We hire out farm machinery and want to add a four-rotor spraying drone for growers of field crops and orchards.
Each unit will be flown hard by many hirers, hosed down every evening and carried between farms on a pickup.

1. We need 400 units a year, at a middle price for this class.
2. It carries 50 L of liquid, up to 50 kg. For gusty days, full thrust is at least 1.6 times the loaded take-off weight.
3. With its battery and an empty tank it weighs no more than about 50 kg, so that two people can lift it.
4. It runs at 68.4 V nominal, to suit our chargers, and draws 12 kW in loaded hover. One charge gives at least 6 minutes of loaded hover.
5. It sprays at least 14 L/min in all. The pilot can change the droplet size in flight.
6. It folds by hand, without tools, to fit a load bed space 1.6 m wide, 1.4 m long and 1.0 m high.
7. The battery is exchanged by hand, with no loose cable to connect.
8. The filler takes our 80 mm transfer spout. The pilot can see how much liquid is left.
9. The tank lifts out for cleaning between hirers without a lead or hose being cut.
10. It withstands fertiliser, crop chemicals, dust, sun and a garden hose.
11. A blade, a motor or a spraying head can be replaced in the field without cutting or soldering a lead.

The designer's answer:

## What the brief makes the craft carry

I expect about 56 kg with the battery, so 106 kg at take-off, or 1,040 N. The rotors should give an estimated 47 kgf (461 N) each at full thrust.

- Flight: 550 N upward at each motor, about a fifth over full thrust.
- Handling: 300 N sideways at a motor, or on any bar that a hirer can grip.
- Hard landing: twice the weight, or 520 N on each of four leg ends.

## Rotor size against load-bed size

| Choice | Consequence | Verdict |
|---|---|---|
| 1.2 m rotors | Smaller folded, but ideal hover power rises by 1.422/1.2, or 18% | Rejected |
| 1.422 m rotors | Motors 2.3 m apart diagonally; neighbouring discs clear by about 85 mm | Chosen |

Each rotor lifts 260 N in hover. Ideal power is 260 × √(260 / (2 × 1.225 × 1.59)) = 2.1 kW. With 0.75 for the rotor and 0.9 for motor and controller, four need 12.6 kW.

At 1,900 rpm the shaft torque is about 14 N m, against the motor's rated 16. At an estimated 160 A it is 160 × 0.21 = 34 N m, against a peak of 36. That leaves 6% on an estimated current, so a direct outrunner does this without a reducer only if a thrust stand confirms it.

Each shaft tilts 6° about its arm. In hover that gives 260 × sin 6° = 27 N at about 1.15 m, or 31 N m of yaw, which adds to the rotor's own reaction torque.

## Folding arms that are longer than the body

The hinge pins on one side are 543 mm apart fore and aft, while the arms reach 797 and 773 mm. In one plane they would collide. Rolling the hinges by 14° sends the nose arms down and the tail arms up, so their axes pass about 130 mm apart at mid-body. The tail arm folds first.

A nose arm locks by a sprung hook, a tail arm by a screwed collar on a taper, backed by a button. The collar takes out play but needs eight turns.

The arm tube is 50 × 2 mm 7075. At the nose sleeve's end, 550 N × 711 mm = 391 N m; over a section modulus of 3,480 mm³ this is 112 MPa, against about 500 MPa yield. Carbon tubes would save about 1 kg in all. I keep aluminium because hirers will knock the arms, and a dent is easier to see than a crack between layers.

Two bonded friction washers hold an unlocked arm. At 7 kN and a friction coefficient of 0.24 they give 7,000 × 0.24 × 9.1 mm × 2 = 31 N m.

## Blades that fold and must survive their own pull

A 0.38 kg blade with its mass centre about 285 mm from the shaft pulls 0.38 × 0.285 × 272² = 8 kN at 2,600 rpm. On a 12 × 12 mm bush that is 56 MPa, so the bush is solid bronze with graphite plugs. The nylon beside it carries 8,000 / ((40 − 16) × 14) = 24 MPa on average; its peak at the hole, fatigue and creep must be worked out and spin-tested before release.

Carbon blades would be lighter. At 3,200 blades a year I choose glass-filled nylon, moulded in two shots, because a solid 14 mm section would cool with voids.

## Changing droplets in flight

Pressure nozzles tie droplet size to flow. A spinning disc sets it by speed, so each nose motor carries an 80 mm disc beneath it. At 12,000 rpm its rim runs at 50 m/s. Throwing 8 L/min takes 0.133 kg/s × 50 m/s × 0.04 m = 0.27 N m, and the motor is rated at 0.28. The 4% left must also cover air drag and friction, so this isn't shown: measure it, or fit a stronger motor. The brief's 7 L/min takes 0.23 N m. A boom would be one more thing to fold and bend.

Each disc has its own 8 L/min, 3 bar pump. The 6 mm hose bore loses about 0.45 bar per metre at that flow.

## Tank and battery as things that lift out

The tank rests by its ledge on two cradles over four load cells, which weigh the liquid. Retainers sit clear of it and only stop it lifting. Level flutes stiffen its rear wall, since at the ledge the tank stands only 4 mm from the battery. A tank fixed to the frame would have needed no cradles, but could not go to the wash bay.

The 13.5 kg battery slides between two guides on to floating blade contacts, and two sprung plungers lock it. It holds 68.4 × 30 = 2,050 Wh; using 80% gives 2,050 × 0.8 / 12,600 h, or 7.8 minutes.

## Pieces, materials and processes

| Family | Material | Process and what it asks |
|---|---|---|
| Beams, cross members, cross tubes | 6061-T6 | Sawn, and drilled except for the cross tubes; constant section |
| Arm tubes | 7075-T6 | Sawn and drilled |
| Skids | 6061-T6 | Tube bending in a soft temper, then hardening to T6; one 50 mm radius |
| Corners, cradles, motor mounts | 6061-T6 | Milled |
| Forks, latch levers, blade hubs and bars | 7075-T6 | Milled |
| Arm sleeves, lock collars | 7075-T6 | Turned, then milled |
| Stator hubs, bell caps | 6061-T6 | Turned, then milled |
| Hinge pins, rotor shafts | 420 stainless | Turned, hardened, ground |
| Rotor yokes | S235 steel, painted | Turned; steel carries the magnets' flux |
| Blades, pods, stalks, tees, arm clips | PA6-GF30 | Moulded; draft |
| Nose covers, tail lid | ASA | Moulded; 2.5 mm walls |
| Tail tub | PC-ABS V0 | Moulded; it holds the live bars |
| Tank | HDPE | Rotomoulded; necks and bosses spin-welded on |
| Brackets, guides, deck | 5052-H32 | Laser cut, folded where needed |
| Bus bars | Tinned copper | Laser cut |
| Cover seals; liquid gaskets | Foam; FKM | Die cut |

At 400 a year, rotomoulding suits the tank, since its tool needs no high pressure. Thermoformed covers would have cheaper tools, but they would lack the screw posts and the lid's sealing rib.

The rotor motors' stators and magnets, the disc motors, controllers, pumps, bearings, sensors, battery, plugs and screws are bought. The screws are 316 stainless.

## Leads through four hinges

Power, signal and hose run inside the frame and arms. A conduit takes them across each hinge over rounded mouths. Folding draws out 94 mm, which a loose coil in the tube supplies.

Two 90 mm² bars feed the controllers. Plugs in the tube come within reach when the pod is drawn off, and no 68 V plug fits a signal socket.

## Assembly and service

The frame is bonded and screwed first, then gets its landing gear, cradles, forks and electrical bays. Arms are built on the bench and pinned in. The tank goes in with its pumps attached, then the lids, propellers and battery.

For cleaning, the battery comes out first, because the pumps under the tank rise through its bay. Three M12 plugs, two push-in hoses and four retainers then free the tank. A spraying head is held by two screws, but its lead has its plug in the arm tube, so the pod must be drawn off to free it.

## Check against the brief

| Need | Verdict |
|---|---|
| 1. 400 a year, middle price | Processes suit the volume; not costed, so the price must still be worked out and set against this class |
| 2. 50 L, 50 kg; thrust 1.6 times weight | With walls 20 mm lower above the ledge, the tank would hold about 50 L only when brim-full, with no margin; the 20 mm add about 0.117 m² × 20 mm = 2.3 L, so it holds about 52 L brim-full, its volume to be tested; thrust 4 × 461 / 1,040 = 1.77, to be tested |
| 3. 50 kg | Missed: about 56 kg, estimated; about 42 kg with the battery out. 6 kg must come off, and what the longer skids add, sought first in blades and milled parts, at a higher price; all eight blades weigh only 3 kg, so whether that is enough must still be worked out. Or will the buyer take this mass and its 12.6 kW, and lift the battery separately? |
| 4. 68.4 V; 12 kW; 6 minutes | Voltage met; power missed at about 12.6 kW, estimated, but 12.6 × (100/106)^1.5 = 11.5 kW once the craft is down to 50 kg, which is only 4% under the limit on assumed efficiencies and must be measured; 7.8 minutes, to be tested |
| 5. 14 L/min; droplet size | Pumps rated 16 L/min in all, hose loss and disc torque to be tested; size follows disc speed |
| 6. Folded size, no tools | Met once straps are added: about 1.45 × 1.2 × 0.9 m against 1.6 × 1.4 × 1.0, with the blades folded and strapped, since nothing else keeps the rotors from turning; the straps aren't in the model yet |
| 7. Battery exchange | Met: plungers and blade contacts |
| 8. 80 mm spout; liquid left | Met: the strainer is 84 mm inside at its foot; load cells weigh the liquid |
| 9. Tank lifts out | Met once the battery is out; the retainers need a hexagon key |
| 10. Chemicals and washing | Sealed bays, a lacquered power board, drained pods; to be tested |
| 11. Field repair | Met, but slow: the pod must be drawn off to unplug a spraying head, and a motor is changed with its whole pod, since its 7.5 mm plugs do not pass the 6 mm slot in the pod's lid; a blade needs only two screws out |

Weak spots, the first two not acceptable as they stand:

- Each arm has one lock and no sensor, so the pilot must check it by eye. Each lock needs a switch that bars arming until it is fully shut, but can never stop a rotor in flight.
- With the battery out, folding both arms of one end first tips the craft over. One side must be folded before the other. The feet must stand further out fore and aft, so that no order of folding tips it; how far has to be worked out from the arms' weights, with the rear feet clear of the spraying heads as these fold in, and longer skids add mass.
- There is no stop button. The transmitter disarms the drives, and the pack's own switch, or lifting it out, isolates everything. Both lie between the rotors, so the buyer must still say whether hirers need another stop.
- Metal tubes and nylon blades cause part of the excess mass.
- Hard hire use isn't answered yet: the fatigue life of hinges and arm joints, and the stresses under the handling and landing loads, must be worked out. On the pickup only friction holds the folded tail arms; check it against road jolts, or add clips.

The model that follows still has the old feet, locks and mass. No craft goes out to hirers before the feet and lock switches are right.

design.py (build123d, millimetres) builds the pieces and their assembly, and ends with product, the parts list, where each made piece names the folder of its shop programs. Its other words: bodies: what moves as one, the first standing still; joins: how the copies of a body hold; joints: a tree, each at 0 in the pose drawn; stops: copies that meet at the end of a range; springs: their two ends; cables: drawn only; order: each copy with the way it comes from, and how far; show: about six seconds of the product at work; bends: pressed aside as the other moves; carries: the load of its use; yearly: how many are made in a year; spec: the ratings, loads, sizes and flows of such a product; drives: what moves each axis; tools: tool points with their payload; balances: it walks, flies, swims or balances. Part 1 of 5:

FILE: design.py
"""Four-rotor 50 L spraying drone with folding arms, a drop-in tank and two spinning nozzles."""
from functools import cache
from math import asin, atan2, cos, degrees, hypot, radians, sin, tan

from build123d import *


# ---- Layout: the nose points to -Y ----
ARM_Z = 566  # height of the arms' and the beams' middle
ROOT_X, ROOT_Y = 205, 276  # where an arm leaves its corner
SWEEP = 36.5  # of an arm from abeam
REACH = {"nose": 836, "tail": 798}  # corner to rotor
ROLL = 14  # of a hinge about its arm: nose arms fold down, tail arms up
TILT = 6  # of a rotor about its arm, to help yaw
FOLD = 126
ARMS = [("nose", 1), ("nose", -1), ("tail", 1), ("tail", -1)]  # end and side
WAY = {"nose": -1, "tail": 1}
HUB_ANGLES = (94, 95, 91, 88)
BLADE_ANGLES = ((0, 5), (0, 0), (2, 0), (2, -10))

# ---- Fasteners ----
PITCH = {3: 0.5, 4: 0.7, 5: 0.8, 6: 1, 8: 1.25, 10: 1, 12: 1}
CLEAR = {3: 3.4, 4: 4.5, 5: 5.5, 6: 6.6, 8: 8.4}
CAP_HEAD = {3: (5.5, 2.5), 4: (7, 3), 5: (8.5, 4), 6: (10, 5)}  # diameter, key
SUNK_HEAD = {4: (9, 2.5)}  # diameter, key
BUTTON_HEAD = {3: (5.7, 1.65, 2), 4: (7.6, 2.2, 2.5), 5: (9.5, 2.75, 3), 6: (10.5, 3.3, 4), 8: (14, 4.4, 5)}  # diameter, height, key
TAPPING_D, TAPPING_PILOT, TAPPING_CLEAR, TAPPING_HEAD = 3.5, 2.8, 3.8, 6.6
LEAD_IN, BOND_PLAY = 0.5, 0.03

# ---- Frame ----
BEAM_W, BEAM_H, BEAM_R, BEAM_WALL = 30, 50, 2, 3
BEAM_X = ROOT_X - BEAM_W / 2
BEAM_END, CROSS_END, CROSS_Y = 226, 146, 266
BEAM_TOP = ARM_Z + BEAM_H / 2
CORNER_H = 52
CORNER_FACE = (36, -40)  # the fork's seat, to each side of the arm
BEAM_SPIGOT, CROSS_SPIGOT, SPIGOT_PLAY = 50, 64, 0.2  # peak thrust bends them with 280 and 380 N m
BOLT_Z = 16  # screws in a beam lie above and below its cables
RIVET_NUT_D, LEAD_PORT_D, LEADS_PORT_D = 6, 8, 16
BEAM_SCREW_Y = 206
CROSS_SCREW_X, TUB_SCREW_X, NUT_PLATE = (92, 136), 106, (12, 46, 6)  # plate: width, height, thickness
GROMMET_LIP, GROMMET_GRIP = 0.8, 0.4
DUCT_D, ARM_DUCT_D, ARM_DUCT_DEPTH = 21, 24, 30  # cable ways
FORK_MOUTH, SLEEVE_MOUTH, CONDUIT_D, CONDUIT_END = 3, 5, 21, 130  # folding draws 94 of the conduit out of the sleeve
PORT_X, PORT_D, PORT_BORE = 58, 30, 24  # cable ports from a cross member into its tub
HOSE_PORT_Y, HOSE_PORT_D, PUMP_LEAD_Y, HOSE_ELBOW = 0, 12, 24, (176, 93, 388)
PILOT_D, PILOT_L = 30, 3
FORK_SCREWS = [(a * 16, b * 14) for a in (1, -1) for b in (1, -1)]
LEG_SEAT, LEG_SCREW_PITCH = (-22, 32), 20  # along and across the arm

# ---- Hinges: lengths along the arm from the pin ----
TUBE_D, TUBE_WALL = 50, 2
FORK_D, FORK_GAP, FORK_BASE, FORK_SEAT = 60, 40, 11, 4.5
FORK_NECK = {"nose": 14, "tail": 0}
TONGUE_BACK, HEEL = 14, 18
CHEEK_END = {"nose": 22, "tail": 32}
SHOULDER = {end: cheek + 0.2 for end, cheek in CHEEK_END.items()}
PIN_OFFSET, PIN_D, PIN_HEAD, LUG_R = 30, 12, 18, 12
PIN_AT = {end: neck + FORK_BASE + TONGUE_BACK for end, neck in FORK_NECK.items()}
TONGUE_H, TONGUE_SIDE, TONGUE_ROOT = 37.8, -20, 1
PIN_HEAD_H, PIN_FLATS, PIN_THREAD, PIN_THREAD_L = 4, 14, 10, 17  # M10 x 1
HINGE_SPRING = (23, 10.5, 2.6)  # DIN 6796 for M10, drawn flat; the nut is set to 7 kN
FRICTION_D, FRICTION_T = 24, 1  # the two washers hold an unlocked or folded arm with 30 N m
FRICTION_BED = (FORK_GAP - TONGUE_H) / 2 - FRICTION_T  # their epoxy cures in a gauge 0.05 under the fork's gap, so the tongue slides in and the nut closes the ears on it
PIN_RELIEF = 0.5  # round undercut for the quench and the wheel
BUSH_D, BUSH_L = 14, 15  # ISO 3547, in an H7 bore
SOCKET_FLOOR = {end: cheek + 11 for end, cheek in CHEEK_END.items()}
TUBE_PIN_AT, TUBE_PIN_D = 9, 6  # from the tube's end
SLEEVE_D = 58
BARREL_END, SLEEVE_END, CUFF_D = {"nose": 74, "tail": 86}, {"nose": 86, "tail": 116}, 55
SLEEVE_BLANK_D, WAIST_D = 90, 57
CATCH, CATCH_D, CATCH_R, CATCH_PLAY = (10, -30), 8, 8.5, 0.05
CATCH_HEAD, CATCH_GROOVE = (12, 2), (7, 0.95)  # diameter and length; the groove takes a DIN 6799 clip
LATCH_PIN, LATCH_PIN_D, LATCH_BORE = (36, -36), 6, 6.2  # with the play of its pivot, the hook has 0.15 to drop in
LATCH_T, LATCH_SLOT, LATCH_EARS, LATCH_OPEN = 15.6, 16, (44, -42, 14), 20  # ears: end, side, half height
SPRING_AT, SPRING_D, SPRING_WIRE, SPRING_SEATS, SPRING_FREE = 53, 9, 1.1, (-27.5, -45), 22.5  # 20 N shut, 43 N open
COLLAR_D, COLLAR_BORE, COLLAR_RIBS, COLLAR_RIB_D = 68, 58.1, 12, 73
COLLAR_FROM, CONE_D = HEEL + 2, 58.4  # the collar wedges on the cone of the fork's nose, clear of the heel
COLLAR_GROOVES, FLUTE_AT, FLUTE_D = (38, 54, 70), 42.8, 17
COLLAR_THREAD, COLLAR_PITCH, COLLAR_TRAVEL = 58, 2, 16
THREAD_FROM = 60
BUTTON_AT, BUTTON_D, BUTTON_BODY, BUTTON_TOP, BUTTON_STROKE = 90, 6, (10, 13, 27), 32.5, 5  # stands behind the tight collar; body: diameter, from and to

# ---- Pod and motor: from the tube's axis under the shaft ----
CLAMP_FROM, CLAMP_TO, TUBE_STOP = -138, -85, -88
CLAMP_SECTION = [(30, 30), (30, -10), (12, -39)]
CLAMP_SCREWS, CLAMP_SCREW_Z, CLAMP_SEAT, SLIT = (-128, -96), -32, 8, 1.6
LOCK_SCREW_AT = -112  # keeps the mount from twisting
DECK_Z, DECK_T, DECK_D, RIB_Z, RIB_T, RIB_END = 30, 9, 96, 5, 6, -48
LEAD_SLOT = (-79, 12, 40)  # place, length, width
PHASE_PORT, PHASE_PORT_SIZE = (56, 126), (19, 6)  # radius and angle; the phase leads rise here, inside the yoke
PHASE_PLUG, PHASE_PLUGS = (7.5, 18), [(-70, 19.5 - 9 * k, 12) for k in range(3)]  # diameter and length
SUPPLY_PLUG_D, SIGNAL_PLUG_D, LINE_PLUG = 22, 10, (-230, 45, 11.5)  # in the tube, reached by drawing the pod off: place, length, radius
SPARE_AT, SPARE_R, SPARE_PITCH, SPARE_TURNS = -575, 16, 90, 3  # the leads lie coiled in the tube, with 135 to spare
LANES = {"plus": (3.5, -3.5), "minus": (3.5, 3.5), "signal": (-1.5, -7.5), "spinner": (-1.5, 8), "hose": (-4.5, 0)}  # in the arm's duct
STRANDS = {"plus": -30, "minus": 30, "signal": -100, "spinner": 100, "hose": 180}  # their angles in the tube
KEEL_SCREW = (-112, -6.5)
MOTOR_SCREWS = [(32, 0), (0, 32), (-32, 0), (0, -32)]
ESC_SCREWS = [(x, y) for x in (-130, -96) for y in (24, -24)]
LID_SCREWS = [(-42.5 * cos(radians(20)), y * 42.5 * sin(radians(20))) for y in (1, -1)]
STALK_AT, POST_Y, POST_D = 32, 24, 14
POD_FLOOR, POD_KEEL, POD_RIM, POD_WALL = -37, -43, 18, 2.5
POD_TOP = DECK_Z + POD_WALL
DRAIN_D, POD_DRAINS = 3.5, [(0, 66, POD_FLOOR), (KEEL_SCREW[0], 25, POD_KEEL)]  # on both sides of floor and keel, since the pods tilt either way
POD_FLATS, POD_TAIL, POD_VENT = 168, (-144, 47), (79, 13, 3)  # vent: place and diameter
BELL_D, YOKE_BORE, YOKE_FROM, YOKE_TO = 146, 140, 38, 80
STACK_FROM, STACK_TO, STATOR_D, STATOR_BORE, SLOTS = 48, 73, 132, 80, 36
HUB_FOOT_D, HUB_PILOT_D, AIR_WAY_R, AIR_HOLE_D = 76, 40, 28, 11
BEARING_D, SHAFT_D, BEARING_W, BEARINGS_Z = 32, 15, 9, (38, 65)  # 6002-2RS C3, sealed on both sides
BEARING_PRESS, BEARING_PRELOAD = 0.028, 0.04  # the outer rings go in with retaining compound for 150 C, and the spacer, short by the preload, holds them on their shoulders
SHAFT_NECK_D, SHAFT_HEAD, SHAFT_END = 19, (26, 3), 22
BELL_TOP, BELL_UNDER, VENTS, VENT_W, VENT_TOP = 96, 87, 18, 15, 84.5

# ---- Propeller ----
ROTOR_R, BLADE_PIVOT = 711, 45
HUB_T, HUB_W, HUB_DISC, HUB_BLOCK, HUB_BLOCK_R = 12, 36, (64, 7), (44, 32), 3
HUB_SCREWS = [(a * 10, b * 24) for a in (1, -1) for b in (1, -1)]
ROOT_T, ROOT_R, ROOT_L, BLADE_BORE, WASHER_T = 14, 20, 30, 12, 1
BLADE_BUSH_D = 16
BAR_T, BAR_W = 6, 30
DISC_SPRING, DISC_GAP = (25, 12.2, 0.7), 1.1  # DIN 2093 C 25, 1.6 high when free: it presses a blade with 500 N
BLADE_Z = BELL_TOP + HUB_T + WASHER_T + ROOT_T / 2
BAR_Z = BLADE_Z + ROOT_T / 2 + WASHER_T + DISC_GAP
CHORD, ARCH = (0, 0.004, 0.12, 0.35, 0.7, 0.996, 1), (0, 0.02, 0.8, 1.4, 1.1, 0.02, 0)  # control points of a section
BELLY, TRAILING_EDGE = (0, 0.6, 0.85, 0.35, 0.1, 0, 0), (0, 0, 0, 0, 0.3, 0.8, 0)
NECK = (0, 0.7, 0.46, 0.46, 0.46, 0.7, 0)  # the blunt section that runs out of the root
BLADE = [  # from the pivot: place, leading edge, trailing edge, pitch, thickness, rise, camber, share of the neck's section
    (27, 19, -19, 0, 13.6, 0, 0, 1), (36, 20, -21, 2, 13.6, 0, 0.3, 0.85), (48, 22, -28, 8, 13.4, 1, 1.2, 0.5), (64, 25, -41, 14, 13.2, 2, 2.4, 0.2),
    (88, 29, -53, 18, 13, 3, 3.3, 0), (128, 32, -58, 19, 12.5, 4, 3.5, 0), (190, 33, -56, 17, 11.5, 4, 3.5, 0), (280, 32, -48, 14, 10, 4, 3, 0),
    (380, 29, -40, 11, 8.2, 3, 2.4, 0), (480, 25, -34, 9, 6.4, 2, 1.8, 0), (560, 20, -31, 8, 5, 0, 1.4, 0), (610, 14, -31, 7, 4, -2, 1.1, 0),
    (642, 3, -33, 7, 3, -3, 0.8, 0), (ROTOR_R - BLADE_PIVOT - 1, -14, -36, 7, 2.2, -4, 0.5, 0)]
CORE_SHARE, CORE_MARGIN = 0.33, 2.5  # of the blade's thickness, and round its root
CORE_PLAN = [(20, 15), (20, -14), (64, -25), (128, -29), (280, -17), (540, 2), (540, 17), (380, 26), (280, 29), (128, 29), (88, 26)]
CORE_PIPS, PIP_D, PIP_COVER = [(190, 12), (360, 12), (520, 10)], 3, 0.8  # they centre the core in the second mould, and leave no mark on top

# ---- Nozzle: from the tube's axis ----
STALK_END, STALK_D, STALK_FOOT = -221, (34, 30), (35, 18.5, -70)  # foot: half length, half width, where it ends
HOSE_D, HOSE_ENTRY = 8, 25
NOZZLE_AT = STALK_AT - 8
HOUSING_D, HOUSING_TOP, HOUSING_END, HOUSING_BORE, HOUSING_ROOF = 50, -197, -273, 38.5, -226
NOZZLE_SCREW_Z, SHROUD_SPIGOT, SHROUD_SCREW_Z = -212, 40, -268  # the shroud plugs in without turning, with its lead under the housing's hole
SHROUD_D, SHROUD_NECK, SHROUD_Z, SHROUD_TOP = 92, 54, -287, -263
FEED_Z, FEED_R, FEED_D = -280, 17, 5
SPINNER_D, SPINNER_Z, SPINNER_GROOVES, SPINNER_SHAFT = 80, -295, 24, 6
SPINNER_UNDER, SPINNER_DOG = -305, (12, 8, 2)  # the shaft's collar: diameter, across its flats, depth in the disc
SPINNER_SCREWS = [(a * 7, b * 7) for a in (1, -1) for b in (1, -1)]
ELBOW_OUT, FITTING_L, VALVE_Z, HOSE_CLIP_Z = 44, 8, (-212, -168), -112

# ---- Landing gear ----
SKID_D, SKID_WALL, SKID_BEND = 25, 2, 50
LEG_TOP_Z = ARM_Z - CORNER_H / 2
LEG_SPLAY = 15.5  # from upright, along the arm's heading
FOOT_D, FOOT_L = 36, 84
KNEE_Z, TEE_Z, HUMP_Z = 138, 288, 104
SKID_RUN = [(-320, FOOT_D / 2), (-170, FOOT_D / 2), (-102, HUMP_Z), (118, HUMP_Z), (196, FOOT_D / 2), (354, FOOT_D / 2)]  # Y and Z of its corners
LEG_SOCKET, LEG_FLOOR = (44, 33, 66), 22  # diameter above and below, length; where the tube ends
LEG_SET_SCREW, TIES_AT = 32, (70, 160)
CROSS_TUBE_D, CROSS_TUBE_WALL, TEE_WALL, TEE_L, TEE_BRANCH, TEE_GAP = 18, 1.5, 3, 66, 52, 0.6
TEE_SCREWS = [(25, 22), (22, -12.5), (-20, 0)]
RADAR_LEAD, RADAR_CLAMP_W, RADAR_SEAT, RADAR_PINCH = -28, 12, 12, (8, -16)  # pinch screw: seat and place
RADAR_PLATE, RADAR_CLAMP_X, RADAR_CLAMP_PITCH, RADAR_SCREWS = (116, 24, 66, 2), 36, 32, [(-20, -50), (20, -50)]  # plate: width, above and below the tube, thickness

# ---- Covers: half outlines, from the middle line round to the middle line ----
COVER_RIM, COVER_WALL, LEDGE_Z, DRAFT, TUB_DRAFT = 596, 2.5, 605, 2, 0.55
SEAL_FREE, SEAL_T, SEAL_W, SEAL_STOP = 2, 1.25, 4, 6  # closed-cell foam, squeezed until the lid meets the stops on the tub's posts
TUB_RIM = COVER_RIM - SEAL_T
TUB_WALL_Y = CROSS_Y + BEAM_W / 2
NOSE_PLAN = [(92, -452), (156, -412), (164, -340)]
NOSE_WING = [(150, -358), (190, -324)]
NOSE_BACK, NOSE_FLOOR, NOSE_CHINE = -206, 512, 550
NOSE_CROWN = [(-454, 615), (-352, 646), (-240, 660)]
NOSE_SCREWS = [(0, -441), (112, -420), (-112, -420), (124, -345), (-124, -345), (174, -329), (-174, -329)]
LEADS_PORT, RADAR_PORT = (78, -TUB_WALL_Y - 14), (78, TUB_WALL_Y + 22)  # in the tubs' floors
BAY_VENTS, BAY_VENT_D = {"nose": (0, -300), "tail": (0, 325)}, 8
LID_FRAME_SCREW_X, PILOT_DEPTH, POST_CORE = 122, 11.5, 6.5
ANTENNA, ANTENNA_D, ANTENNA_H, ANTENNA_HOLE = (159, -311), 34, 53, 12.3
LINK_ANTENNA, LINK_ANTENNA_H = (30, -312), 66
CAMERA_BAY, CAMERA_Y, CAMERA_SCREW_X = (52, -398, 553), -426, 18  # bay: half width, back, roof
TAIL_PLAN = [(174, 356), (166, 396), (118, 420)]
TAIL_FRONT, TAIL_FLOOR, TAIL_TOP, TAIL_FLUTE = 258, 532, 643, (96, 112, 616, 3)  # flute: from and to, foot, depth
TAIL_SCREWS = [(146, 352), (-146, 352), (104, 406), (-104, 406)]
PLUG_BAY, PLUG_Y, PLUG_SIZE, PLUG_TOP, PLUG_SEAT, PLUG_SCREW_X = (62, 322), 301, (64, 24), 612, 556, 42
PLUG_FLANGE, PLUG_BLADE, PLUG_FLOAT = (76, 33), (15, 21.6, 6), (1, 0.6)  # blade: place, width, thickness
TERMINAL_X, TERMINAL_Y, STEM_W = PLUG_BLADE[0], 327, 20  # the bars are bolted straight to the socket
AVIONICS_Z, AVIONICS_Y, AVIONICS_PITCH, POWER_MODULE_Y = 526, -338, 72, -302
DECK_SCREWS = [(x, y) for x in (96, -96) for y in (-300, -378)]
BUS_Y, BUS_Z, BUS_SIZE, BUS_LUGS, BUS_SCREW_X = (350, 378), (546, 564), (208, 15, 6), (-92, -68, 68, 92), 30
FEED_LUGS, FEED_LUG_L, FUSE_L = (-18, -6), 17, 44  # for the power board and the power module
BOARD_SIZE, BOARD_Y, BOARD_Z, BOARD_HOLES = (112, 76), 362, 584, [(x, y) for x in (50, -50) for y in (32, -32)]
BOARD_INLET, BOARD_OUTLETS, BOARD_RADAR, BOARD_PUMP_X, BOARD_SPINNER_X = 26, 24, -13, 37, 21  # plugs

# ---- Tank ----
TANK_WALL, TANK_EDGE = 3, 9
TANK_LEDGE, TANK_PARTING, TANK_SHOULDER, TANK_TOP = 604, 613, 746, 774
TANK_PLAN = [(112, -246), (194, -124), (194, 76), (172, 97)]
TANK_WAIST, TANK_CHINE, TANK_SUMP = 172, 266, 200
SIDE_LEAN, FRONT_LEAN, REAR_LEAN = 4, 5.4, 1.8
LEAD_GROOVE = (52, 40, 8, 430, 280)  # place, width, depth, middle, height
REAR_FLUTES = [(0, 280, 18, z, 50) for z in (380, 470, 560)]  # they run level, and keep the rear wall from bulging against the battery
TANK_POCKETS, POCKET_X, POCKET_Z = [(-176, -70), (16, 110)], 181, (622, 658)
FILLER, FILLER_D, FILLER_TOP, FILLER_BORE = (100, -8), 118, 800, 102
FILLER_BOSS, FILLER_PILOT, OUTLET_PILOT = 781, 108, 48  # seats of the spin-welded necks
GASKET_SEAT, GASKET_FREE = 1, 2  # the gaskets are squeezed by a fifth
CAP_D, CAP_SKIRT, CAP_WALL, GASKET_T, FILLER_PITCH, CAP_RELIEF = 136, 20, 3, 1.6, 3, 6.3
VENT_D, VENT_BORE = 14, 10  # 16 L/min of air come in at 3.4 m/s
OUTLET_Y, OUTLET_D, OUTLET_END, OUTLET_BORE = 18, 60, 178, 42
OUTLET_GASKET_FREE, OUTLET_GASKET_T, OUTLET_CAP_Z = 4, 3.2, (166, 196)  # the cap stops on its gasket alone
OUTLET_PITCH, OUTLET_RELIEF, PORT_THREAD, PORT_PITCH = 3, 182.4, 18, 1.5
COCK_Y, COCK_D, SUCTION_BORE, ELBOW_SOCKET = 26, 18, 12, (40, 52)  # from the outlet
TANK_BOSSES, BOSS_D, BOSS_H, INSERT = [(x, y) for x in (56, -56) for y in (40, -4)], 18, 12, (5, 8)  # carry the pump bracket
CELL_Y, CELL_SIZE, CELL_SCREW_PITCH, CELL_LEAD_D = (-102, 52), (26, 64, 9), 48, 6
CELL_BASE, CRADLE_SCREW_PITCH, CRADLE_RELIEF = 5, 18, 12
CRADLE_FROM, CRADLE_Y, CRADLE_PLAY, CRADLE_WALL, CRADLE_TOP, CRADLE_LEAD_IN = 175.5, (-146, 92), 1, 4.5, 615, 2
CELL_TOP = BEAM_TOP + CELL_SIZE[2]
RETAINER_Y, RETAINER_W, RETAINER_T = (-91, 37), 36, 2.5  # they only keep the tank from lifting out of its cradles
RETAINER_GAP, RETAINER_SLOT = 1, 7.5
CLIP_Y, CLIP_W, CLIP_ACCESS, CLIP_BOLTS = -150, 24, 8, [(6.5, 16), (-6.5, 16)]
CLIP_MOUTH, CLIP_PLAY, CLIP_PAD = -8.3, 1.6, (11, 6, 3)  # the way the arm comes in; pad: place, length, thickness
PUMP_Y, PUMP_Z, PUMP_D, PUMP_FROM, PUMP_L, PUMP_OUTLET = 98, 151, 58, 32, 100, 50
PUMP_SCREWS, PUMP_SLIDE = [(80, 12), (108, -12)], 14
BRACKET_T, BRACKET_BACK, BRACKET_TAB, METER_Z, METER_SCREW_X = 2.5, 126, 84, 216, 30
BRACKET_Z = TANK_SUMP - BOSS_H
PUMP_PAD, PUMP_TOP, METER_T = BRACKET_Z - BRACKET_T - PUMP_Z, BRACKET_Z + 14, 20
M12_SOCKET, ANGLE_PLUG = 8, (17, 26)  # pumps (IEC 61076-2-111, S-coded) and meter (IEC 61076-2-101, A-coded) are unplugged when the tank is lifted out

# ---- Battery ----
BATTERY, BATTERY_Y, BATTERY_Z = (306, 146, 298), 174, 322
PLUNGER_Y, PLUNGER_UP, PLUNGER_D, PLUNGER_REACH, PLUNGER_STROKE, PLUNGER_PITCH = 160, 9, 6, 25, 8, 24  # locks the pack in
GUIDE_W, GUIDE_T, GUIDE_BOLT_Y, GUIDE_CHEEK, GUIDE_NECK, GUIDE_FOOT = 64, 2, 164, 20, 12, (34, 50)
GUIDE_RISE, GUIDE_FLARE, FLARE_ANGLE, RAIL_PLAY, RAIL_TAPER = 14, 12, 30, 0.3, 6  # the cheeks stand above the beam and flare


# ======== Helpers ========
def level(z):
    return Plane.XY.offset(z)


def across(x):
    return Plane.YZ.offset(x)


def polar(r, angle):
    return r * cos(radians(angle)), r * sin(radians(angle))


def turned(point, angle):
    return tuple(Vector(*point).rotate(Axis.Z, angle))[:2]


def toward(at, way):
    """A place whose Z points along way."""
    return Plane(origin=at, z_dir=way).location


def both(half):
    """The whole outline of a half that lies on +X."""
    return [*half, *[(-x, y) for x, y in reversed(half)]]


def outline(points, plane=Plane.XY, r=0):
    with BuildSketch(plane) as sketch:
        with BuildLine():
            FilletPolyline(*points, radius=r, close=True) if r else Polyline(*points, close=True)
        make_face()
    return sketch.sketch


def spin(profile, mode=Mode.ADD):
    """Revolves (radius, height) points about Z."""
    revolve(outline(profile, Plane.XZ), Axis.Z, mode=mode)


def rod(at, way, d, length, mode=Mode.ADD):
    with Locations(toward(at, way)):
        Cylinder(d / 2, length, align=(Align.CENTER, Align.CENTER, Align.MIN), mode=mode)


def hole(at, way, d, depth):
    rod(at, way, d, depth, Mode.SUBTRACT)


def tapped(at, way, d, depth):
    """A blind thread, drilled three pitches deeper."""
    hole(at, way, d, depth)
    hole(at, way, round(d - PITCH[d], 1), depth + 3 * PITCH[d])


def block(xs, ys, zs, mode=Mode.ADD):
    with Locations((sum(xs) / 2, sum(ys) / 2, sum(zs) / 2)):
        Box(abs(xs[1] - xs[0]), abs(ys[1] - ys[0]), abs(zs[1] - zs[0]), mode=mode)


def boss(x, y, tip, root, d, mode=Mode.ADD):
    """A moulded post, d across at its tip, with half a degree of draft."""
    with Locations(toward((x, y, tip), (0, 0, root - tip))):
        Cone(d / 2, d / 2 + abs(root - tip) * tan(radians(0.55)), abs(root - tip), align=(Align.CENTER, Align.CENTER, Align.MIN), mode=mode)


def sides(points, z, lean):
    """Facets through the edges of an anticlockwise outline at height z. lean: 0 is upright, 90 a roof, below 0 they face down."""
    leans = lean if isinstance(lean, (list, tuple)) else [lean] * len(points)
    facets = []
    for (x0, y0), (x1, y1), angle in zip(points, [*points[1:], points[0]], leans):
        if angle is not None:
            flat = Vector(y1 - y0, x0 - x1).normalized()
            facets.append((Vector(x0, y0, z), flat * cos(radians(angle)) + Vector(0, 0, sin(radians(angle)))))
    return facets


def roof(z):
    return [(Vector(0, 0, z), Vector(0, 0, 1))]


def floor(z):
    return [(Vector(0, 0, z), Vector(0, 0, -1))]


def faceted(facets, inset=0, edge=0):
    """The body within the facets, smaller all round by inset."""
    with BuildPart() as body:
        Box(2400, 2400, 2400)
        for at, normal in facets:
            split(bisect_by=Plane(at - normal * max(inset, edge), z_dir=normal), keep=Keep.BOTTOM)
        if edge > inset:
            offset(amount=edge - inset, kind=Kind.ARC)
    return body.part


def creases(part):
    """Edges at which two faces meet at an angle."""
    normals = {}
    for face in part.faces():
        for edge in face.edges():
            normals.setdefault(edge, []).append(face.normal_at(edge @ 0.5))
    return [edge for edge, pair in normals.items() if pair[0].get_angle(pair[-1]) > 3]


def rectangle(half_width, y0, y1):
    return both([(half_width, y0), (half_width, y1)])


# ======== Frames of the arms ========
def inward(arm):
    """+1 if the middle of the body lies to the left of the arm."""
    end, side = ARMS[arm]
    return -side * WAY[end]


def arm_frame(arm):
    end, side = ARMS[arm]
    heading = WAY[end] * SWEEP
    return Pos(side * ROOT_X, WAY[end] * ROOT_Y, ARM_Z) * Rot(0, 0, heading if side > 0 else 180 - heading)


def hinge_roll(arm):
    return -ARMS[arm][1] * ROLL + (0 if inward(arm) > 0 else 180)


def hinge_frame(arm):
    """X along the arm from the pin, Y toward the side to which it folds."""
    return arm_frame(arm) * Rot(hinge_roll(arm), 0, 0) * Pos(PIN_AT[ARMS[arm][0]], 0, 0)


def pin_frame(arm):
    """On the hinge pin, head up."""
    return hinge_frame(arm) * Pos(0, PIN_OFFSET, 0) * Rot(0 if inward(arm) > 0 else 180, 0, 0)


def motor_frame(arm):
    return arm_frame(arm) * Pos(REACH[ARMS[arm][0]], 0, 0) * Rot(-inward(arm) * TILT, 0, 0)


def rotor_frame(arm):
    return motor_frame(arm) * Rot(0, 0, HUB_ANGLES[arm])


def pivot_frame(arm, blade):
    return rotor_frame(arm) * Rot(0, 0, 180 * blade) * Pos(BLADE_PIVOT, 0, BLADE_Z)


def nozzle_frame(arm):
    return motor_frame(arm) * Pos(NOZZLE_AT, 0, 0)


def point(frame, *at):
    return (frame * Pos(*at)).position


def direction(frame, *way):
    return point(frame, *way) - frame.position


def folded_axis():
    """Where the folded right nose arm passes its clip, and how steeply."""
    frame = hinge_frame(0) * Pos(0, PIN_OFFSET, 0) * Rot(0, 0, FOLD) * Pos(0, -PIN_OFFSET, 0)
    start, way = frame.position, direction(frame, 1, 0, 0)
    slope = degrees(atan2(way.Z, way.Y))
    square = Vector(0, *polar(1, slope))
    seat = Vector(ROOT_X, CLIP_Y, ARM_Z)
    centre = start + way * ((seat - start).dot(square) / way.dot(square)) - seat
    return centre.X, centre.dot(Vector(0, *polar(1, slope + 90))), slope


CLIP_OUT, CLIP_DOWN, CLIP_SLOPE = folded_axis()


def clip_frame(side):
    return Pos(side * ROOT_X, CLIP_Y, ARM_Z) * Rot(CLIP_SLOPE, 0, 0) * Rot(0, 0, 0 if side > 0 else 180)


def beam_bolts(side):
    """Face, Y and height of the rivet nuts in a side beam: clip and retainers outside, battery guide inside."""
    clip = [point(clip_frame(1), 0, side * y, z) for y, z in CLIP_BOLTS]
    return [*[(side, p.Y, p.Z - ARM_Z) for p in clip], *[(side if y in RETAINER_Y else -side, y, z) for y in (*RETAINER_Y, GUIDE_BOLT_Y) for z in (BOLT_Z, -BOLT_Z)]]


TOP_BOLTS = [y + way * pitch / 2 for y, pitch in (*[(y, CELL_SCREW_PITCH) for y in CELL_Y], (PLUNGER_Y, PLUNGER_PITCH)) for way in (1, -1)]  # load cells and plunger


def leg_frame(arm):
    """At the top of a leg, Z up the leg, X outward."""
    return arm_frame(arm) * Pos(LEG_SEAT[0], -inward(arm) * LEG_SEAT[1], -CORNER_H / 2) * Rot(0, -LEG_SPLAY, 0)


def on_leg(arm, z):
    top, way = leg_frame(arm).position, direction(leg_frame(arm), 0, 0, 1)
    return top + way * ((z - top.Z) / way.Z)


LEG_TOP, TEE_AT = leg_frame(2).position, on_leg(2, TEE_Z)
SKID_LEAN = degrees(atan2(TEE_AT.X - LEG_TOP.X, LEG_TOP_Z - TEE_Z))
TEE_ANGLE = 90 - direction(leg_frame(2), 0, 0, 1).get_angle(Vector(-1, 0, 0))


def skid_frame(side):
    """The skid lies in this frame's YZ plane."""
    return Pos(side * LEG_TOP.X, 0, LEG_TOP_Z) * Rot(0, -side * SKID_LEAN, 0)


def skid_corners():
    down = lambda y, z: Vector(0, y, (z - LEG_TOP_Z) / cos(radians(SKID_LEAN)))
    end, knee = point(leg_frame(2), 0, 0, -LEG_FLOOR), on_leg(2, KNEE_Z)
    return [down(-end.Y, end.Z), down(-knee.Y, knee.Z), *[down(y, z) for y, z in SKID_RUN], down(knee.Y, knee.Z), down(end.Y, end.Z)]


def foot_places():
    """The middle of the straight between two bends, at each end of the skid."""
    c = skid_corners()
    cut = lambda k: SKID_BEND * tan(radians((c[k] - c[k - 1]).get_angle(c[k + 1] - c[k]) / 2))
    return [Vector(0, (c[k].Y + cut(k) + c[k + 1].Y - cut(k + 1)) / 2, c[k].Z) for k in (2, 6)]


def tee_frame(arm):
    """X toward the cross tube, Y up the leg."""
    leg, inboard = direction(leg_frame(arm), 0, 0, 1), Vector(-ARMS[arm][1], 0, 0)
    return Plane(on_leg(arm, TEE_Z), x_dir=inboard - leg * leg.dot(inboard), z_dir=inboard.cross(leg)).location


def radar_frame(end):
    """On a cross tube, Z away from the body; the tail's plate stands up, the nose's hangs."""
    return Plane((0, WAY[end] * TEE_AT.Y, TEE_Z), x_dir=(1, 0, 0), z_dir=(0, WAY[end], 0)).location


# ======== Frame ========
def box_tube(plane, length):
    with BuildSketch(plane) as section:
        RectangleRounded(BEAM_W, BEAM_H, BEAM_R)
        Rectangle(BEAM_W - 2 * BEAM_WALL, BEAM_H - 2 * BEAM_WALL, mode=Mode.SUBTRACT)
    extrude(section.sketch, length / 2, both=True)


def make_side_beam(side=1):
    with BuildPart() as beam:
        box_tube(Plane.XZ, 2 * BEAM_END)
        for face, y, z in beam_bolts(side):
            hole((face * BEAM_W / 2, y, z), (-face, 0, 0), RIVET_NUT_D, BEAM_WALL)
        for y in (BEAM_SCREW_Y, -BEAM_SCREW_Y):
            for z in (BOLT_Z, -BOLT_Z):
                hole((side * BEAM_W / 2, y, z), (-side, 0, 0), CLEAR[5], BEAM_WALL)
        for y in CELL_Y:
            hole((0, y, BEAM_H / 2), (0, 0, -1), CELL_LEAD_D, BEAM_WALL)  # load cell's lead
        for y in TOP_BOLTS:
            hole((0, y, BEAM_H / 2), (0, 0, -1), RIVET_NUT_D, BEAM_WALL)
        hole((0, HOSE_PORT_Y, -BEAM_H / 2), (0, 0, 1), HOSE_PORT_D, BEAM_WALL)
        hole((0, PUMP_LEAD_Y, -BEAM_H / 2), (0, 0, 1), LEAD_PORT_D, BEAM_WALL)
    return beam.part


def make_left_beam():
    return make_side_beam(-1)


def make_cross_member():
    """Its +Y side carries a tub."""
    with BuildPart() as member:
        box_tube(Plane.YZ, 2 * CROSS_END)
        for side in (1, -1):
            hole((side * PORT_X, BEAM_W / 2, 0), (0, -1, 0), PORT_D, BEAM_WALL)
            hole((side * LID_FRAME_SCREW_X, 0, BEAM_H / 2), (0, 0, -1), CLEAR[3], BEAM_WALL)
            for x in CROSS_SCREW_X:
                hole((side * x, 0, BEAM_H / 2), (0, 0, -1), CLEAR[6], BEAM_H)
            for z in (BOLT_Z, -BOLT_Z):
                hole((side * TUB_SCREW_X, BEAM_W / 2, z), (0, -1, 0), CLEAR[4], BEAM_W)
    return member.part


def make_right_corner():
    """Drawn for the tail; turned over, it serves the nose."""
    at = lambda x, y, z=0: Vector(x - ROOT_X, y - ROOT_Y, z)
    seat = Rot(0, 0, SWEEP)
    half = BEAM_W / 2 + 1
    plan = [at(BEAM_X - half, BEAM_END), at(BEAM_X + half, BEAM_END), point(seat, 0, -CORNER_FACE[0], 0), point(seat, 0, -CORNER_FACE[1], 0),
            point(seat, -38, -CORNER_FACE[1], 0), at(CROSS_END, CROSS_Y + half), at(CROSS_END, CROSS_Y - half), at(BEAM_X - half, CROSS_Y - half)]
    with BuildPart() as corner:
        extrude(outline(plan), CORNER_H / 2, both=True)
        fillet(corner.edges().filter_by(Axis.Z).sort_by_distance(plan[-1])[0], 8.5)
        for start, way, length in ((at(BEAM_X, BEAM_END), Vector(0, -1, 0), BEAM_SPIGOT), (at(CROSS_END, CROSS_Y), Vector(-1, 0, 0), CROSS_SPIGOT)):
            with BuildSketch(Plane(start, x_dir=(0, 0, 1), z_dir=way)):
                RectangleRounded(BEAM_H - 2 * BEAM_WALL - SPIGOT_PLAY, BEAM_W - 2 * BEAM_WALL - SPIGOT_PLAY, 1)
            extrude(amount=length)
            chamfer(corner.faces().sort_by(Axis((0, 0, 0), way))[-1].edges(), LEAD_IN)
        hole(at(BEAM_X, CROSS_Y), (0, -1, 0), DUCT_D, CROSS_Y - BEAM_END + BEAM_SPIGOT)
        hole(at(BEAM_X - 1, CROSS_Y), (-1, 0, 0), DUCT_D, BEAM_X - CROSS_END + CROSS_SPIGOT)
        for z in (BOLT_Z, -BOLT_Z):
            tapped(at(ROOT_X - BEAM_WALL, BEAM_SCREW_Y, z), (-1, 0, 0), 5, 13)
            hole(at(TUB_SCREW_X, TUB_WALL_Y, z), (0, -1, 0), CLEAR[4], BEAM_W)
        for way in (1, -1):
            face = way * (BEAM_H / 2 - BEAM_WALL)
            tapped(at(LID_FRAME_SCREW_X, CROSS_Y, face), (0, 0, -way), 3, 7)  # the upper one takes a screw of the lid
            for x in CROSS_SCREW_X:
                hole(at(x, CROSS_Y, face), (0, 0, -way), 6, abs(face))
        inboard = direction(seat, -1, 0, 0)
        hole((0, 0, 0), inboard, ARM_DUCT_D, ARM_DUCT_DEPTH)
        hole((0, 0, 0), inboard, PILOT_D, PILOT_L + LEAD_IN)
        for y, z in FORK_SCREWS:
            tapped(point(seat * Rot(-ROLL, 0, 0), 0, y, z), inboard, 6, 13)
        for way in (1, -1):
            hole(point(seat, LEG_SEAT[0] + way * LEG_SCREW_PITCH / 2, LEG_SEAT[1], -CORNER_H / 2), (0, 0, 1), CLEAR[6], CORNER_H)
    return corner.part


def make_left_corner():
    with BuildPart() as corner:
        add(mirror(make_right_corner(), Plane.YZ, mode=Mode.PRIVATE))
    return corner.part


# ======== Hinges: X along the arm, the pin at X = 0 ========
def fork_ears(end):
    """How far each ear stands to the side and ahead, and its corner's radius."""
    return [(PIN_OFFSET + LUG_R, LUG_R, LUG_R)] + [(CATCH[1] - CATCH_R, CATCH[0] + CATCH_R, CATCH_R)] * (end == "nose")


def duct_mouth(body):
    """The edge over which the conduit slides when the arm is folded."""
    return body.edges().filter_by(GeomType.CIRCLE).filter_by(lambda edge: (edge.arc_center - Vector(-TONGUE_BACK, 0, 0)).length < 0.01 and abs(edge.radius - ARM_DUCT_D / 2) < 0.01)


def fork(end):
    base, throat = -PIN_AT[end], -TONGUE_BACK
    with BuildPart() as body:
        rod((base - PILOT_L, 0, 0), (1, 0, 0), PILOT_D - 0.05, PILOT_L)
        nose = [(COLLAR_FROM, FORK_D / 2), (CHEEK_END[end], CONE_D / 2)] if end == "tail" else [(CHEEK_END[end], FORK_D / 2)]
        revolve(outline([(base, 0), (base, FORK_D / 2), *nose, (CHEEK_END[end], 0)]), Axis.X)
        for side, tip, r in fork_ears(end):
            with BuildSketch(across(throat - FORK_BASE)) as ear:
                with Locations((side / 2, 0)):
                    Rectangle(abs(side), FORK_D)
                fillet([v for v in ear.vertices() if abs(v.X) > 1], 2)
            extrude(amount=tip - throat + FORK_BASE)
            with BuildSketch(level(-FORK_D / 2)):  # the ear's outer corner is rounded
                way = 1 if side > 0 else -1
                with Locations((tip - r / 2, side - way * r / 2)):
                    Rectangle(r, r)
                with Locations((tip - r, side - way * r)):
                    Circle(r, mode=Mode.SUBTRACT)
            extrude(amount=FORK_D, mode=Mode.SUBTRACT)
        block((throat, CHEEK_END[end]), (-FORK_D, FORK_D), (-FORK_GAP / 2, FORK_GAP / 2), Mode.SUBTRACT)
        hole((base - PILOT_L, 0, 0), (1, 0, 0), ARM_DUCT_D, PIN_AT[end])
        fillet(duct_mouth(body), FORK_MOUTH)
        for y, z in FORK_SCREWS:
            hole((base, y, z), (1, 0, 0), CLEAR[6], FORK_SEAT)
            hole((base + FORK_SEAT, y, z), (1, 0, 0), 11, PIN_AT[end] - FORK_SEAT)
        hole((0, PIN_OFFSET, -FORK_D / 2), (0, 0, 1), PIN_D, FORK_D)
        if end == "nose":
            hole((*CATCH, -FORK_D / 2), (0, 0, 1), CATCH_D, FORK_D)
    return body.part


def make_nose_fork():
    return fork("nose")


def make_tail_fork():
    return fork("tail")


def sleeve_profile(end):
    """Radius and length of the turned blank."""
    r, step, stop, socket = SLEEVE_D / 2, BARREL_END[end], SLEEVE_END[end], TUBE_D / 2 + 0.05
    blank, cuff = SLEEVE_BLANK_D / 2, CUFF_D / 2
    inside = [(socket + LEAD_IN, stop), (socket, stop - LEAD_IN), (socket, SOCKET_FLOOR[end]), (ARM_DUCT_D / 2, SOCKET_FLOOR[end]), (ARM_DUCT_D / 2, -TONGUE_BACK)]
    if end == "nose":
        outside = [(WAIST_D / 2, HEEL), (WAIST_D / 2, SHOULDER[end]), (blank, SHOULDER[end]), (blank, LATCH_EARS[0]), (r, LATCH_EARS[0]), (r, step - r + cuff)]
    else:
        thread = COLLAR_THREAD / 2
        outside = [(r, HEEL), (r, THREAD_FROM - 4), (thread - 1.4, THREAD_FROM - 4), (thread - 1.4, THREAD_FROM), (thread, THREAD_FROM), (thread, step - thread + cuff)]
    return [(blank, -TONGUE_BACK), (blank, HEEL), *outside, (cuff, step), (cuff, stop - 1), (cuff - 1, stop), *inside]


def round_tongue(end):
    """What is milled away round the tongue, with a fillet at its root."""
    with BuildPart() as room:
        with BuildSketch(across(-TONGUE_BACK)):
            Rectangle(2 * SLEEVE_BLANK_D, 2 * SLEEVE_BLANK_D)
            with Locations(((TONGUE_SIDE + PIN_OFFSET + LUG_R) / 2, 0)):
                RectangleRounded(PIN_OFFSET + LUG_R - TONGUE_SIDE, TONGUE_H, LEAD_IN, mode=Mode.SUBTRACT)
        extrude(amount=TONGUE_BACK + SHOULDER[end])
        fillet(room.faces().sort_by(Axis.X)[-1].inner_wires()[0].edges(), TONGUE_ROOT)
    return room.part


def sleeve(end):
    with BuildPart() as body:
        revolve(outline([(x, r) for r, x in sleeve_profile(end)]), Axis.X)
        fillet(duct_mouth(body), SLEEVE_MOUTH)
        add(round_tongue(end), mode=Mode.SUBTRACT)
        with BuildSketch(level(-TONGUE_H / 2)):  # the lug is rounded about the pin
            with BuildLine():
                lug = CenterArc((0, PIN_OFFSET), LUG_R, 90, 70)
                slope = (lug @ 1).Y - ((lug @ 1).X + TONGUE_BACK) * tan(radians(70))
                Polyline(lug @ 1, (-TONGUE_BACK, slope), (-TONGUE_BACK, PIN_OFFSET + LUG_R), lug @ 0)
            make_face()
            with Locations(Pos(0, PIN_OFFSET) * Rot(0, 0, -FOLD) * Pos(-TONGUE_BACK, 0)):  # the heel lies flat on the fork's throat when the arm is folded
                with Locations((0, LUG_R / 2 - 2)):
                    Rectangle(LUG_R, LUG_R + 6, align=(Align.MAX, Align.CENTER))
        extrude(amount=TONGUE_H, dir=(0, 0, 1), mode=Mode.SUBTRACT)
        hole((0, PIN_OFFSET, -TONGUE_H / 2), (0, 0, 1), BUSH_D, TONGUE_H)
        hole((SOCKET_FLOOR[end] + TUBE_PIN_AT, 0, -FORK_D), (0, 0, 1), TUBE_PIN_D + BOND_PLAY, 2 * FORK_D)
        if end == "nose":
            stop, side, half = LATCH_EARS
            r = SLEEVE_D / 2
            touch = degrees(atan2(half, side)) - 90 + degrees(asin(r / hypot(side, half)))
            with BuildSketch(across(SHOULDER[end])):  # the ring is cut down to the latch's ears
                Circle(SLEEVE_BLANK_D)
                Circle(r, mode=Mode.SUBTRACT)
                Polygon(polar(r, touch), (side, half), (side, -half), polar(r, -touch), align=None, mode=Mode.SUBTRACT)
            extrude(amount=stop - SHOULDER[end], mode=Mode.SUBTRACT)
            block((SHOULDER[end], stop), (side, -r), (-LATCH_SLOT / 2, LATCH_SLOT / 2), Mode.SUBTRACT)
            hole((*LATCH_PIN, -FORK_D), (0, 0, 1), LATCH_PIN_D, 2 * FORK_D)
            hole((SPRING_AT, SPRING_SEATS[0], 0), (0, -1, 0), SPRING_D + 0.5, 3)
        else:
            hole((BUTTON_AT, 0, 0), (0, -1, 0), BUTTON_BODY[0] + BOND_PLAY, CUFF_D)
    return body.part


def make_nose_sleeve():
    return sleeve("nose")


def make_tail_sleeve():
    return sleeve("tail")


PIN_SHANK = PIN_D - 0.03


def hinge_pin_profile(grinding=0):
    top, r, head, thread = FORK_D / 2, PIN_SHANK / 2 + grinding, PIN_HEAD / 2, PIN_THREAD / 2
    step, tip = 1 - top, -top - PIN_THREAD_L  # the shank ends inside the ear, so that the nut squeezes the ears
    return [(0, top + PIN_HEAD_H), (head - 1, top + PIN_HEAD_H), (head, top + PIN_HEAD_H - 1), (head, top), (r, top), (r, step + LEAD_IN + grinding), (PIN_SHANK / 2 - LEAD_IN, step),
            (thread - 0.7, step), (thread - 0.7, step - 2), (thread, step - 2), (thread, tip + 0.7), (thread - 0.7, tip), (0, tip)]


def make_hinge_pin():
    with BuildPart() as pin:
        spin(hinge_pin_profile())
        with Locations((0, 0, FORK_D / 2 - PIN_RELIEF)):
            Torus(PIN_SHANK / 2, PIN_RELIEF, mode=Mode.SUBTRACT)
        for way in (1, -1):
            block((-PIN_HEAD, PIN_HEAD), (way * PIN_FLATS / 2, way * PIN_HEAD), (FORK_D / 2 + 1, FORK_D), Mode.SUBTRACT)
    return pin.part


def make_friction_washer():
    return ring(FRICTION_D, PIN_D + 0.3, 0, FRICTION_T)


def make_latch_lever():
    """About its pin. The hook's face is an arc about the pin, so that the arm's pull can't open it."""
    catch = Vector(*CATCH) - Vector(*LATCH_PIN)
    reach, barrel = catch.length + CATCH_D / 2 + CATCH_PLAY, -SLEEVE_D / 2 - LATCH_PIN[1]
    thumb = turned((35, barrel), -LATCH_OPEN)  # meets the sleeve when the latch is open
    with BuildPart() as lever:
        with BuildSketch() as side:
            with BuildLine():
                hook = CenterArc((0, 0), reach, 160, 17)
                Polyline(hook @ 1, (-20, (hook @ 1).Y), (-13, barrel), (-10, barrel), (-4, 5), (4, 5), (12, -1.5), (26, -4), thumb, (thumb[0] + 9, -9), (thumb[0] + 7, -13),
                         (12, -13), (-6, -6), (-35, -6), (-38, 0), (-35, 6), hook @ 0)
            make_face()
            for at, r in ((hook @ 1, 2.4), ((-20, (hook @ 1).Y), 3.2), ((-4, 5), 3.2), ((12, -1.5), 6), ((26, -4), 6), ((-35, -6), 3), ((thumb[0] + 7, -13), 2), ((thumb[0] + 9, -9), 2), ((12, -13), 20), ((-6, -6), 20)):
                fillet(side.vertices().sort_by_distance(Vector(at))[0], r)
        extrude(amount=LATCH_T / 2, both=True)
        hole((0, 0, -LATCH_T / 2), (0, 0, 1), LATCH_BORE, LATCH_T)
        hole((SPRING_AT - LATCH_PIN[0], SPRING_SEATS[1] - LATCH_PIN[1], 0), (0, 1, 0), SPRING_D + 1, 12)
    return lever.part


def make_latch_spring():
    with BuildPart() as spring:
        rod((0, 0, 0), (0, 0, 1), SPRING_D, SPRING_SEATS[0] - SPRING_SEATS[1])
        hole((0, 0, 0), (0, 0, 1), SPRING_D - 2 * SPRING_WIRE, SPRING_SEATS[0] - SPRING_SEATS[1])
    return spring.part


def collar_bore():
    return [(FORK_D / 2 + LEAD_IN, COLLAR_FROM), (FORK_D / 2 - 0.03, COLLAR_FROM + LEAD_IN), (COLLAR_BORE / 2, COLLAR_FROM + (FORK_D - COLLAR_BORE) / (FORK_D - CONE_D) * (CHEEK_END["tail"] - COLLAR_FROM)),
            (COLLAR_BORE / 2, THREAD_FROM + 2)]


def collar_profile():
    stop, rib, r = BARREL_END["tail"], COLLAR_RIB_D / 2, COLLAR_D / 2
    grooves = [p for z in COLLAR_GROOVES for p in ((rib, z), (r + 1, z), (r + 1, z + 2), (rib, z + 2))]
    return [(r, COLLAR_FROM), (r, HEEL + 6), (rib, HEEL + 8), *grooves, (rib, stop - 2), (r, stop), (COLLAR_THREAD / 2, stop), (COLLAR_THREAD / 2, THREAD_FROM + 2), *collar_bore()[::-1]]


def make_lock_collar():
    """Along Z. It runs on the sleeve's thread and wedges on the fork's nose, which takes all play out of the hinge."""
    with BuildPart() as collar:
        spin(collar_profile())
        with BuildSketch(level(HEEL + 6)):  # flutes for the hand
            with PolarLocations(FLUTE_AT, COLLAR_RIBS):
                Circle(FLUTE_D / 2)
        extrude(amount=BARREL_END["tail"], mode=Mode.SUBTRACT)
    return collar.part


def tube_length(end):
    return REACH[end] + TUBE_STOP - PIN_AT[end] - SOCKET_FLOOR[end]


def lock_holes(end):
    """Angles about the tube, from the hinge's Y, of the holes for the right and the left mount's lock screw."""
    return [(-inward(arm) * TILT - hinge_roll(arm)) % 360 for arm in range(4) if ARMS[arm][0] == end]


def arm_tube(end):
    with BuildPart() as tube:
        rod((0, 0, 0), (1, 0, 0), TUBE_D, tube_length(end))
        hole((0, 0, 0), (1, 0, 0), TUBE_D - 2 * TUBE_WALL, tube_length(end))
        hole((TUBE_PIN_AT, 0, -TUBE_D), (0, 0, 1), TUBE_PIN_D + 0.1, 2 * TUBE_D)
        for angle in lock_holes(end):
            hole((tube_length(end) + LOCK_SCREW_AT - TUBE_STOP, 0, 0), (0, *polar(1, angle)), 4.2, TUBE_D)
        if end == "tail":
            hole((BUTTON_AT - SOCKET_FLOOR[end], 0, 0), (0, -1, 0), BUTTON_BODY[0] + 0.5, TUBE_D)
    return tube.part


def make_nose_tube():
    return arm_tube("nose")


def make_tail_tube():
    return arm_tube("tail")

# ======== Pod and motor: X along the arm, Z up the shaft ========
AIR_HOLES = [polar(AIR_WAY_R, 45 + 90 * k) for k in range(len(MOTOR_SCREWS))]  # they feed and drain the stator hub's air ways


def make_motor_mount():
    under, half = DECK_Z - DECK_T, CLAMP_SECTION[0][0]
    with BuildPart() as mount:
        extrude(outline(both(CLAMP_SECTION), across(CLAMP_FROM)), CLAMP_TO - CLAMP_FROM, dir=(1, 0, 0))
        with BuildSketch(level(under)) as deck:
            Circle(DECK_D / 2)
            with Locations((CLAMP_TO / 2, 0)):
                Rectangle(-CLAMP_TO, 2 * half)
            fillet([v for v in deck.vertices() if CLAMP_TO + 1 < v.X < 0 and abs(abs(v.Y) - half) < 0.01], 10)
        extrude(amount=DECK_T)
        with BuildSketch(level(RIB_Z)) as ribs:
            with Locations(((CLAMP_TO + RIB_END) / 2 - 1, 0)):
                Rectangle(RIB_END - CLAMP_TO + 2, 2 * half)
            with Locations((CLAMP_TO + 40, 0)):
                RectangleRounded(80, 2 * (half - RIB_T), 8.5, mode=Mode.SUBTRACT)
        extrude(amount=under - RIB_Z)
        for y in (POST_Y, -POST_Y):
            rod((STALK_AT, y, under), (0, 0, -1), POST_D, under - POD_FLOOR - POD_WALL)
            tapped((STALK_AT, y, POD_FLOOR + POD_WALL), (0, 0, 1), 5, 12)
        hole((CLAMP_FROM, 0, 0), (1, 0, 0), TUBE_D + 0.05, TUBE_STOP - CLAMP_FROM)
        hole((TUBE_STOP, 0, 0), (1, 0, 0), 36, 12)
        block((CLAMP_FROM, CLAMP_TO), (-SLIT / 2, SLIT / 2), (-40, -10), Mode.SUBTRACT)
        for x in CLAMP_SCREWS:
            hole((x, CLAMP_SEAT, CLAMP_SCREW_Z), (0, 1, 0), 9.5, half)
            hole((x, 0, CLAMP_SCREW_Z), (0, 1, 0), CLEAR[5], CLAMP_SEAT)
            hole((x, 0, CLAMP_SCREW_Z), (0, -1, 0), 5, half)
        hole((LOCK_SCREW_AT, 0, 0), (0, 1, 0), 4, half)
        hole((0, 0, under), (0, 0, 1), HUB_PILOT_D, DECK_T)
        with BuildSketch(level(under)):
            with Locations((LEAD_SLOT[0], 0)):
                SlotOverall(LEAD_SLOT[2], LEAD_SLOT[1], rotation=90)
        extrude(amount=DECK_T, mode=Mode.SUBTRACT)
        for x, y in MOTOR_SCREWS:
            hole((x, y, under), (0, 0, 1), CLEAR[5], DECK_T)
        for x, y in AIR_HOLES:
            hole((x, y, under), (0, 0, 1), AIR_HOLE_D, DECK_T)
        tapped((*KEEL_SCREW, CLAMP_SECTION[-1][1]), (0, 0, 1), 4, 9)
        for x, y in LID_SCREWS:
            hole((x, y, under), (0, 0, 1), 3, DECK_T)
        for x, y in ESC_SCREWS:
            tapped((x, y, DECK_Z), (0, 0, -1), 4, 8)
    return mount.part


POD_RING = [polar(POD_FLATS / 2 / cos(radians(18)), 18 + 36 * k) for k in range(10)]
POD_NECK = [(POD_TAIL[0], -POD_TAIL[1]), (-40, -POD_TAIL[1]), (-40, POD_TAIL[1]), (POD_TAIL[0], POD_TAIL[1])]


@cache
def pod_tub_body(inset=0):
    top, keel = roof(POD_RIM + 20), [(Vector(CLAMP_TO + 4, 0, POD_KEEL), Vector(0.3, 0, -1).normalized())]
    with BuildPart() as body:
        add(faceted(sides(POD_RING, POD_RIM, -DRAFT) + sides(POD_RING, POD_RIM - 8, -15) + floor(POD_FLOOR) + top, inset, 4))
        add(faceted(sides(POD_NECK, POD_RIM, [-DRAFT, -DRAFT, -DRAFT, -1]) + sides(POD_NECK, -8, [-24, None, -24, None]) + floor(POD_KEEL) + keel + top, inset, 4))
        split(bisect_by=level(POD_RIM), keep=Keep.BOTTOM)
    return body.part


def make_pod_tub():
    with BuildPart() as tub:
        add(pod_tub_body())
        add(pod_tub_body(POD_WALL), mode=Mode.SUBTRACT)
        with BuildSketch(across(POD_TAIL[0] - 1)):  # the tube lies in this notch
            Circle(TUBE_D / 2 + 0.5)
            Polygon((TUBE_D / 2 + 0.5, 0), (TUBE_D / 2 + 1, POD_RIM + 1), (-TUBE_D / 2 - 1, POD_RIM + 1), (-TUBE_D / 2 - 0.5, 0), align=None)
        extrude(amount=8, mode=Mode.SUBTRACT)
        for y in (POST_Y, -POST_Y):
            hole((STALK_AT, y, POD_FLOOR), (0, 0, 1), CLEAR[5], POD_WALL)
        boss(*KEEL_SCREW, CLAMP_SECTION[-1][1], POD_KEEL + 1, 9)
        hole((*KEEL_SCREW, POD_KEEL), (0, 0, 1), CLEAR[4], 5)
        with BuildSketch(level(POD_FLOOR)):  # hose and lead to the nozzle
            with Locations((STALK_AT + 11, 0)):
                SlotOverall(38, 12)
        extrude(amount=POD_WALL, mode=Mode.SUBTRACT)
        for x, y, z in POD_DRAINS:
            for way in (1, -1):
                hole((x, way * y, z), (0, 0, 1), DRAIN_D, POD_WALL)
    return tub.part
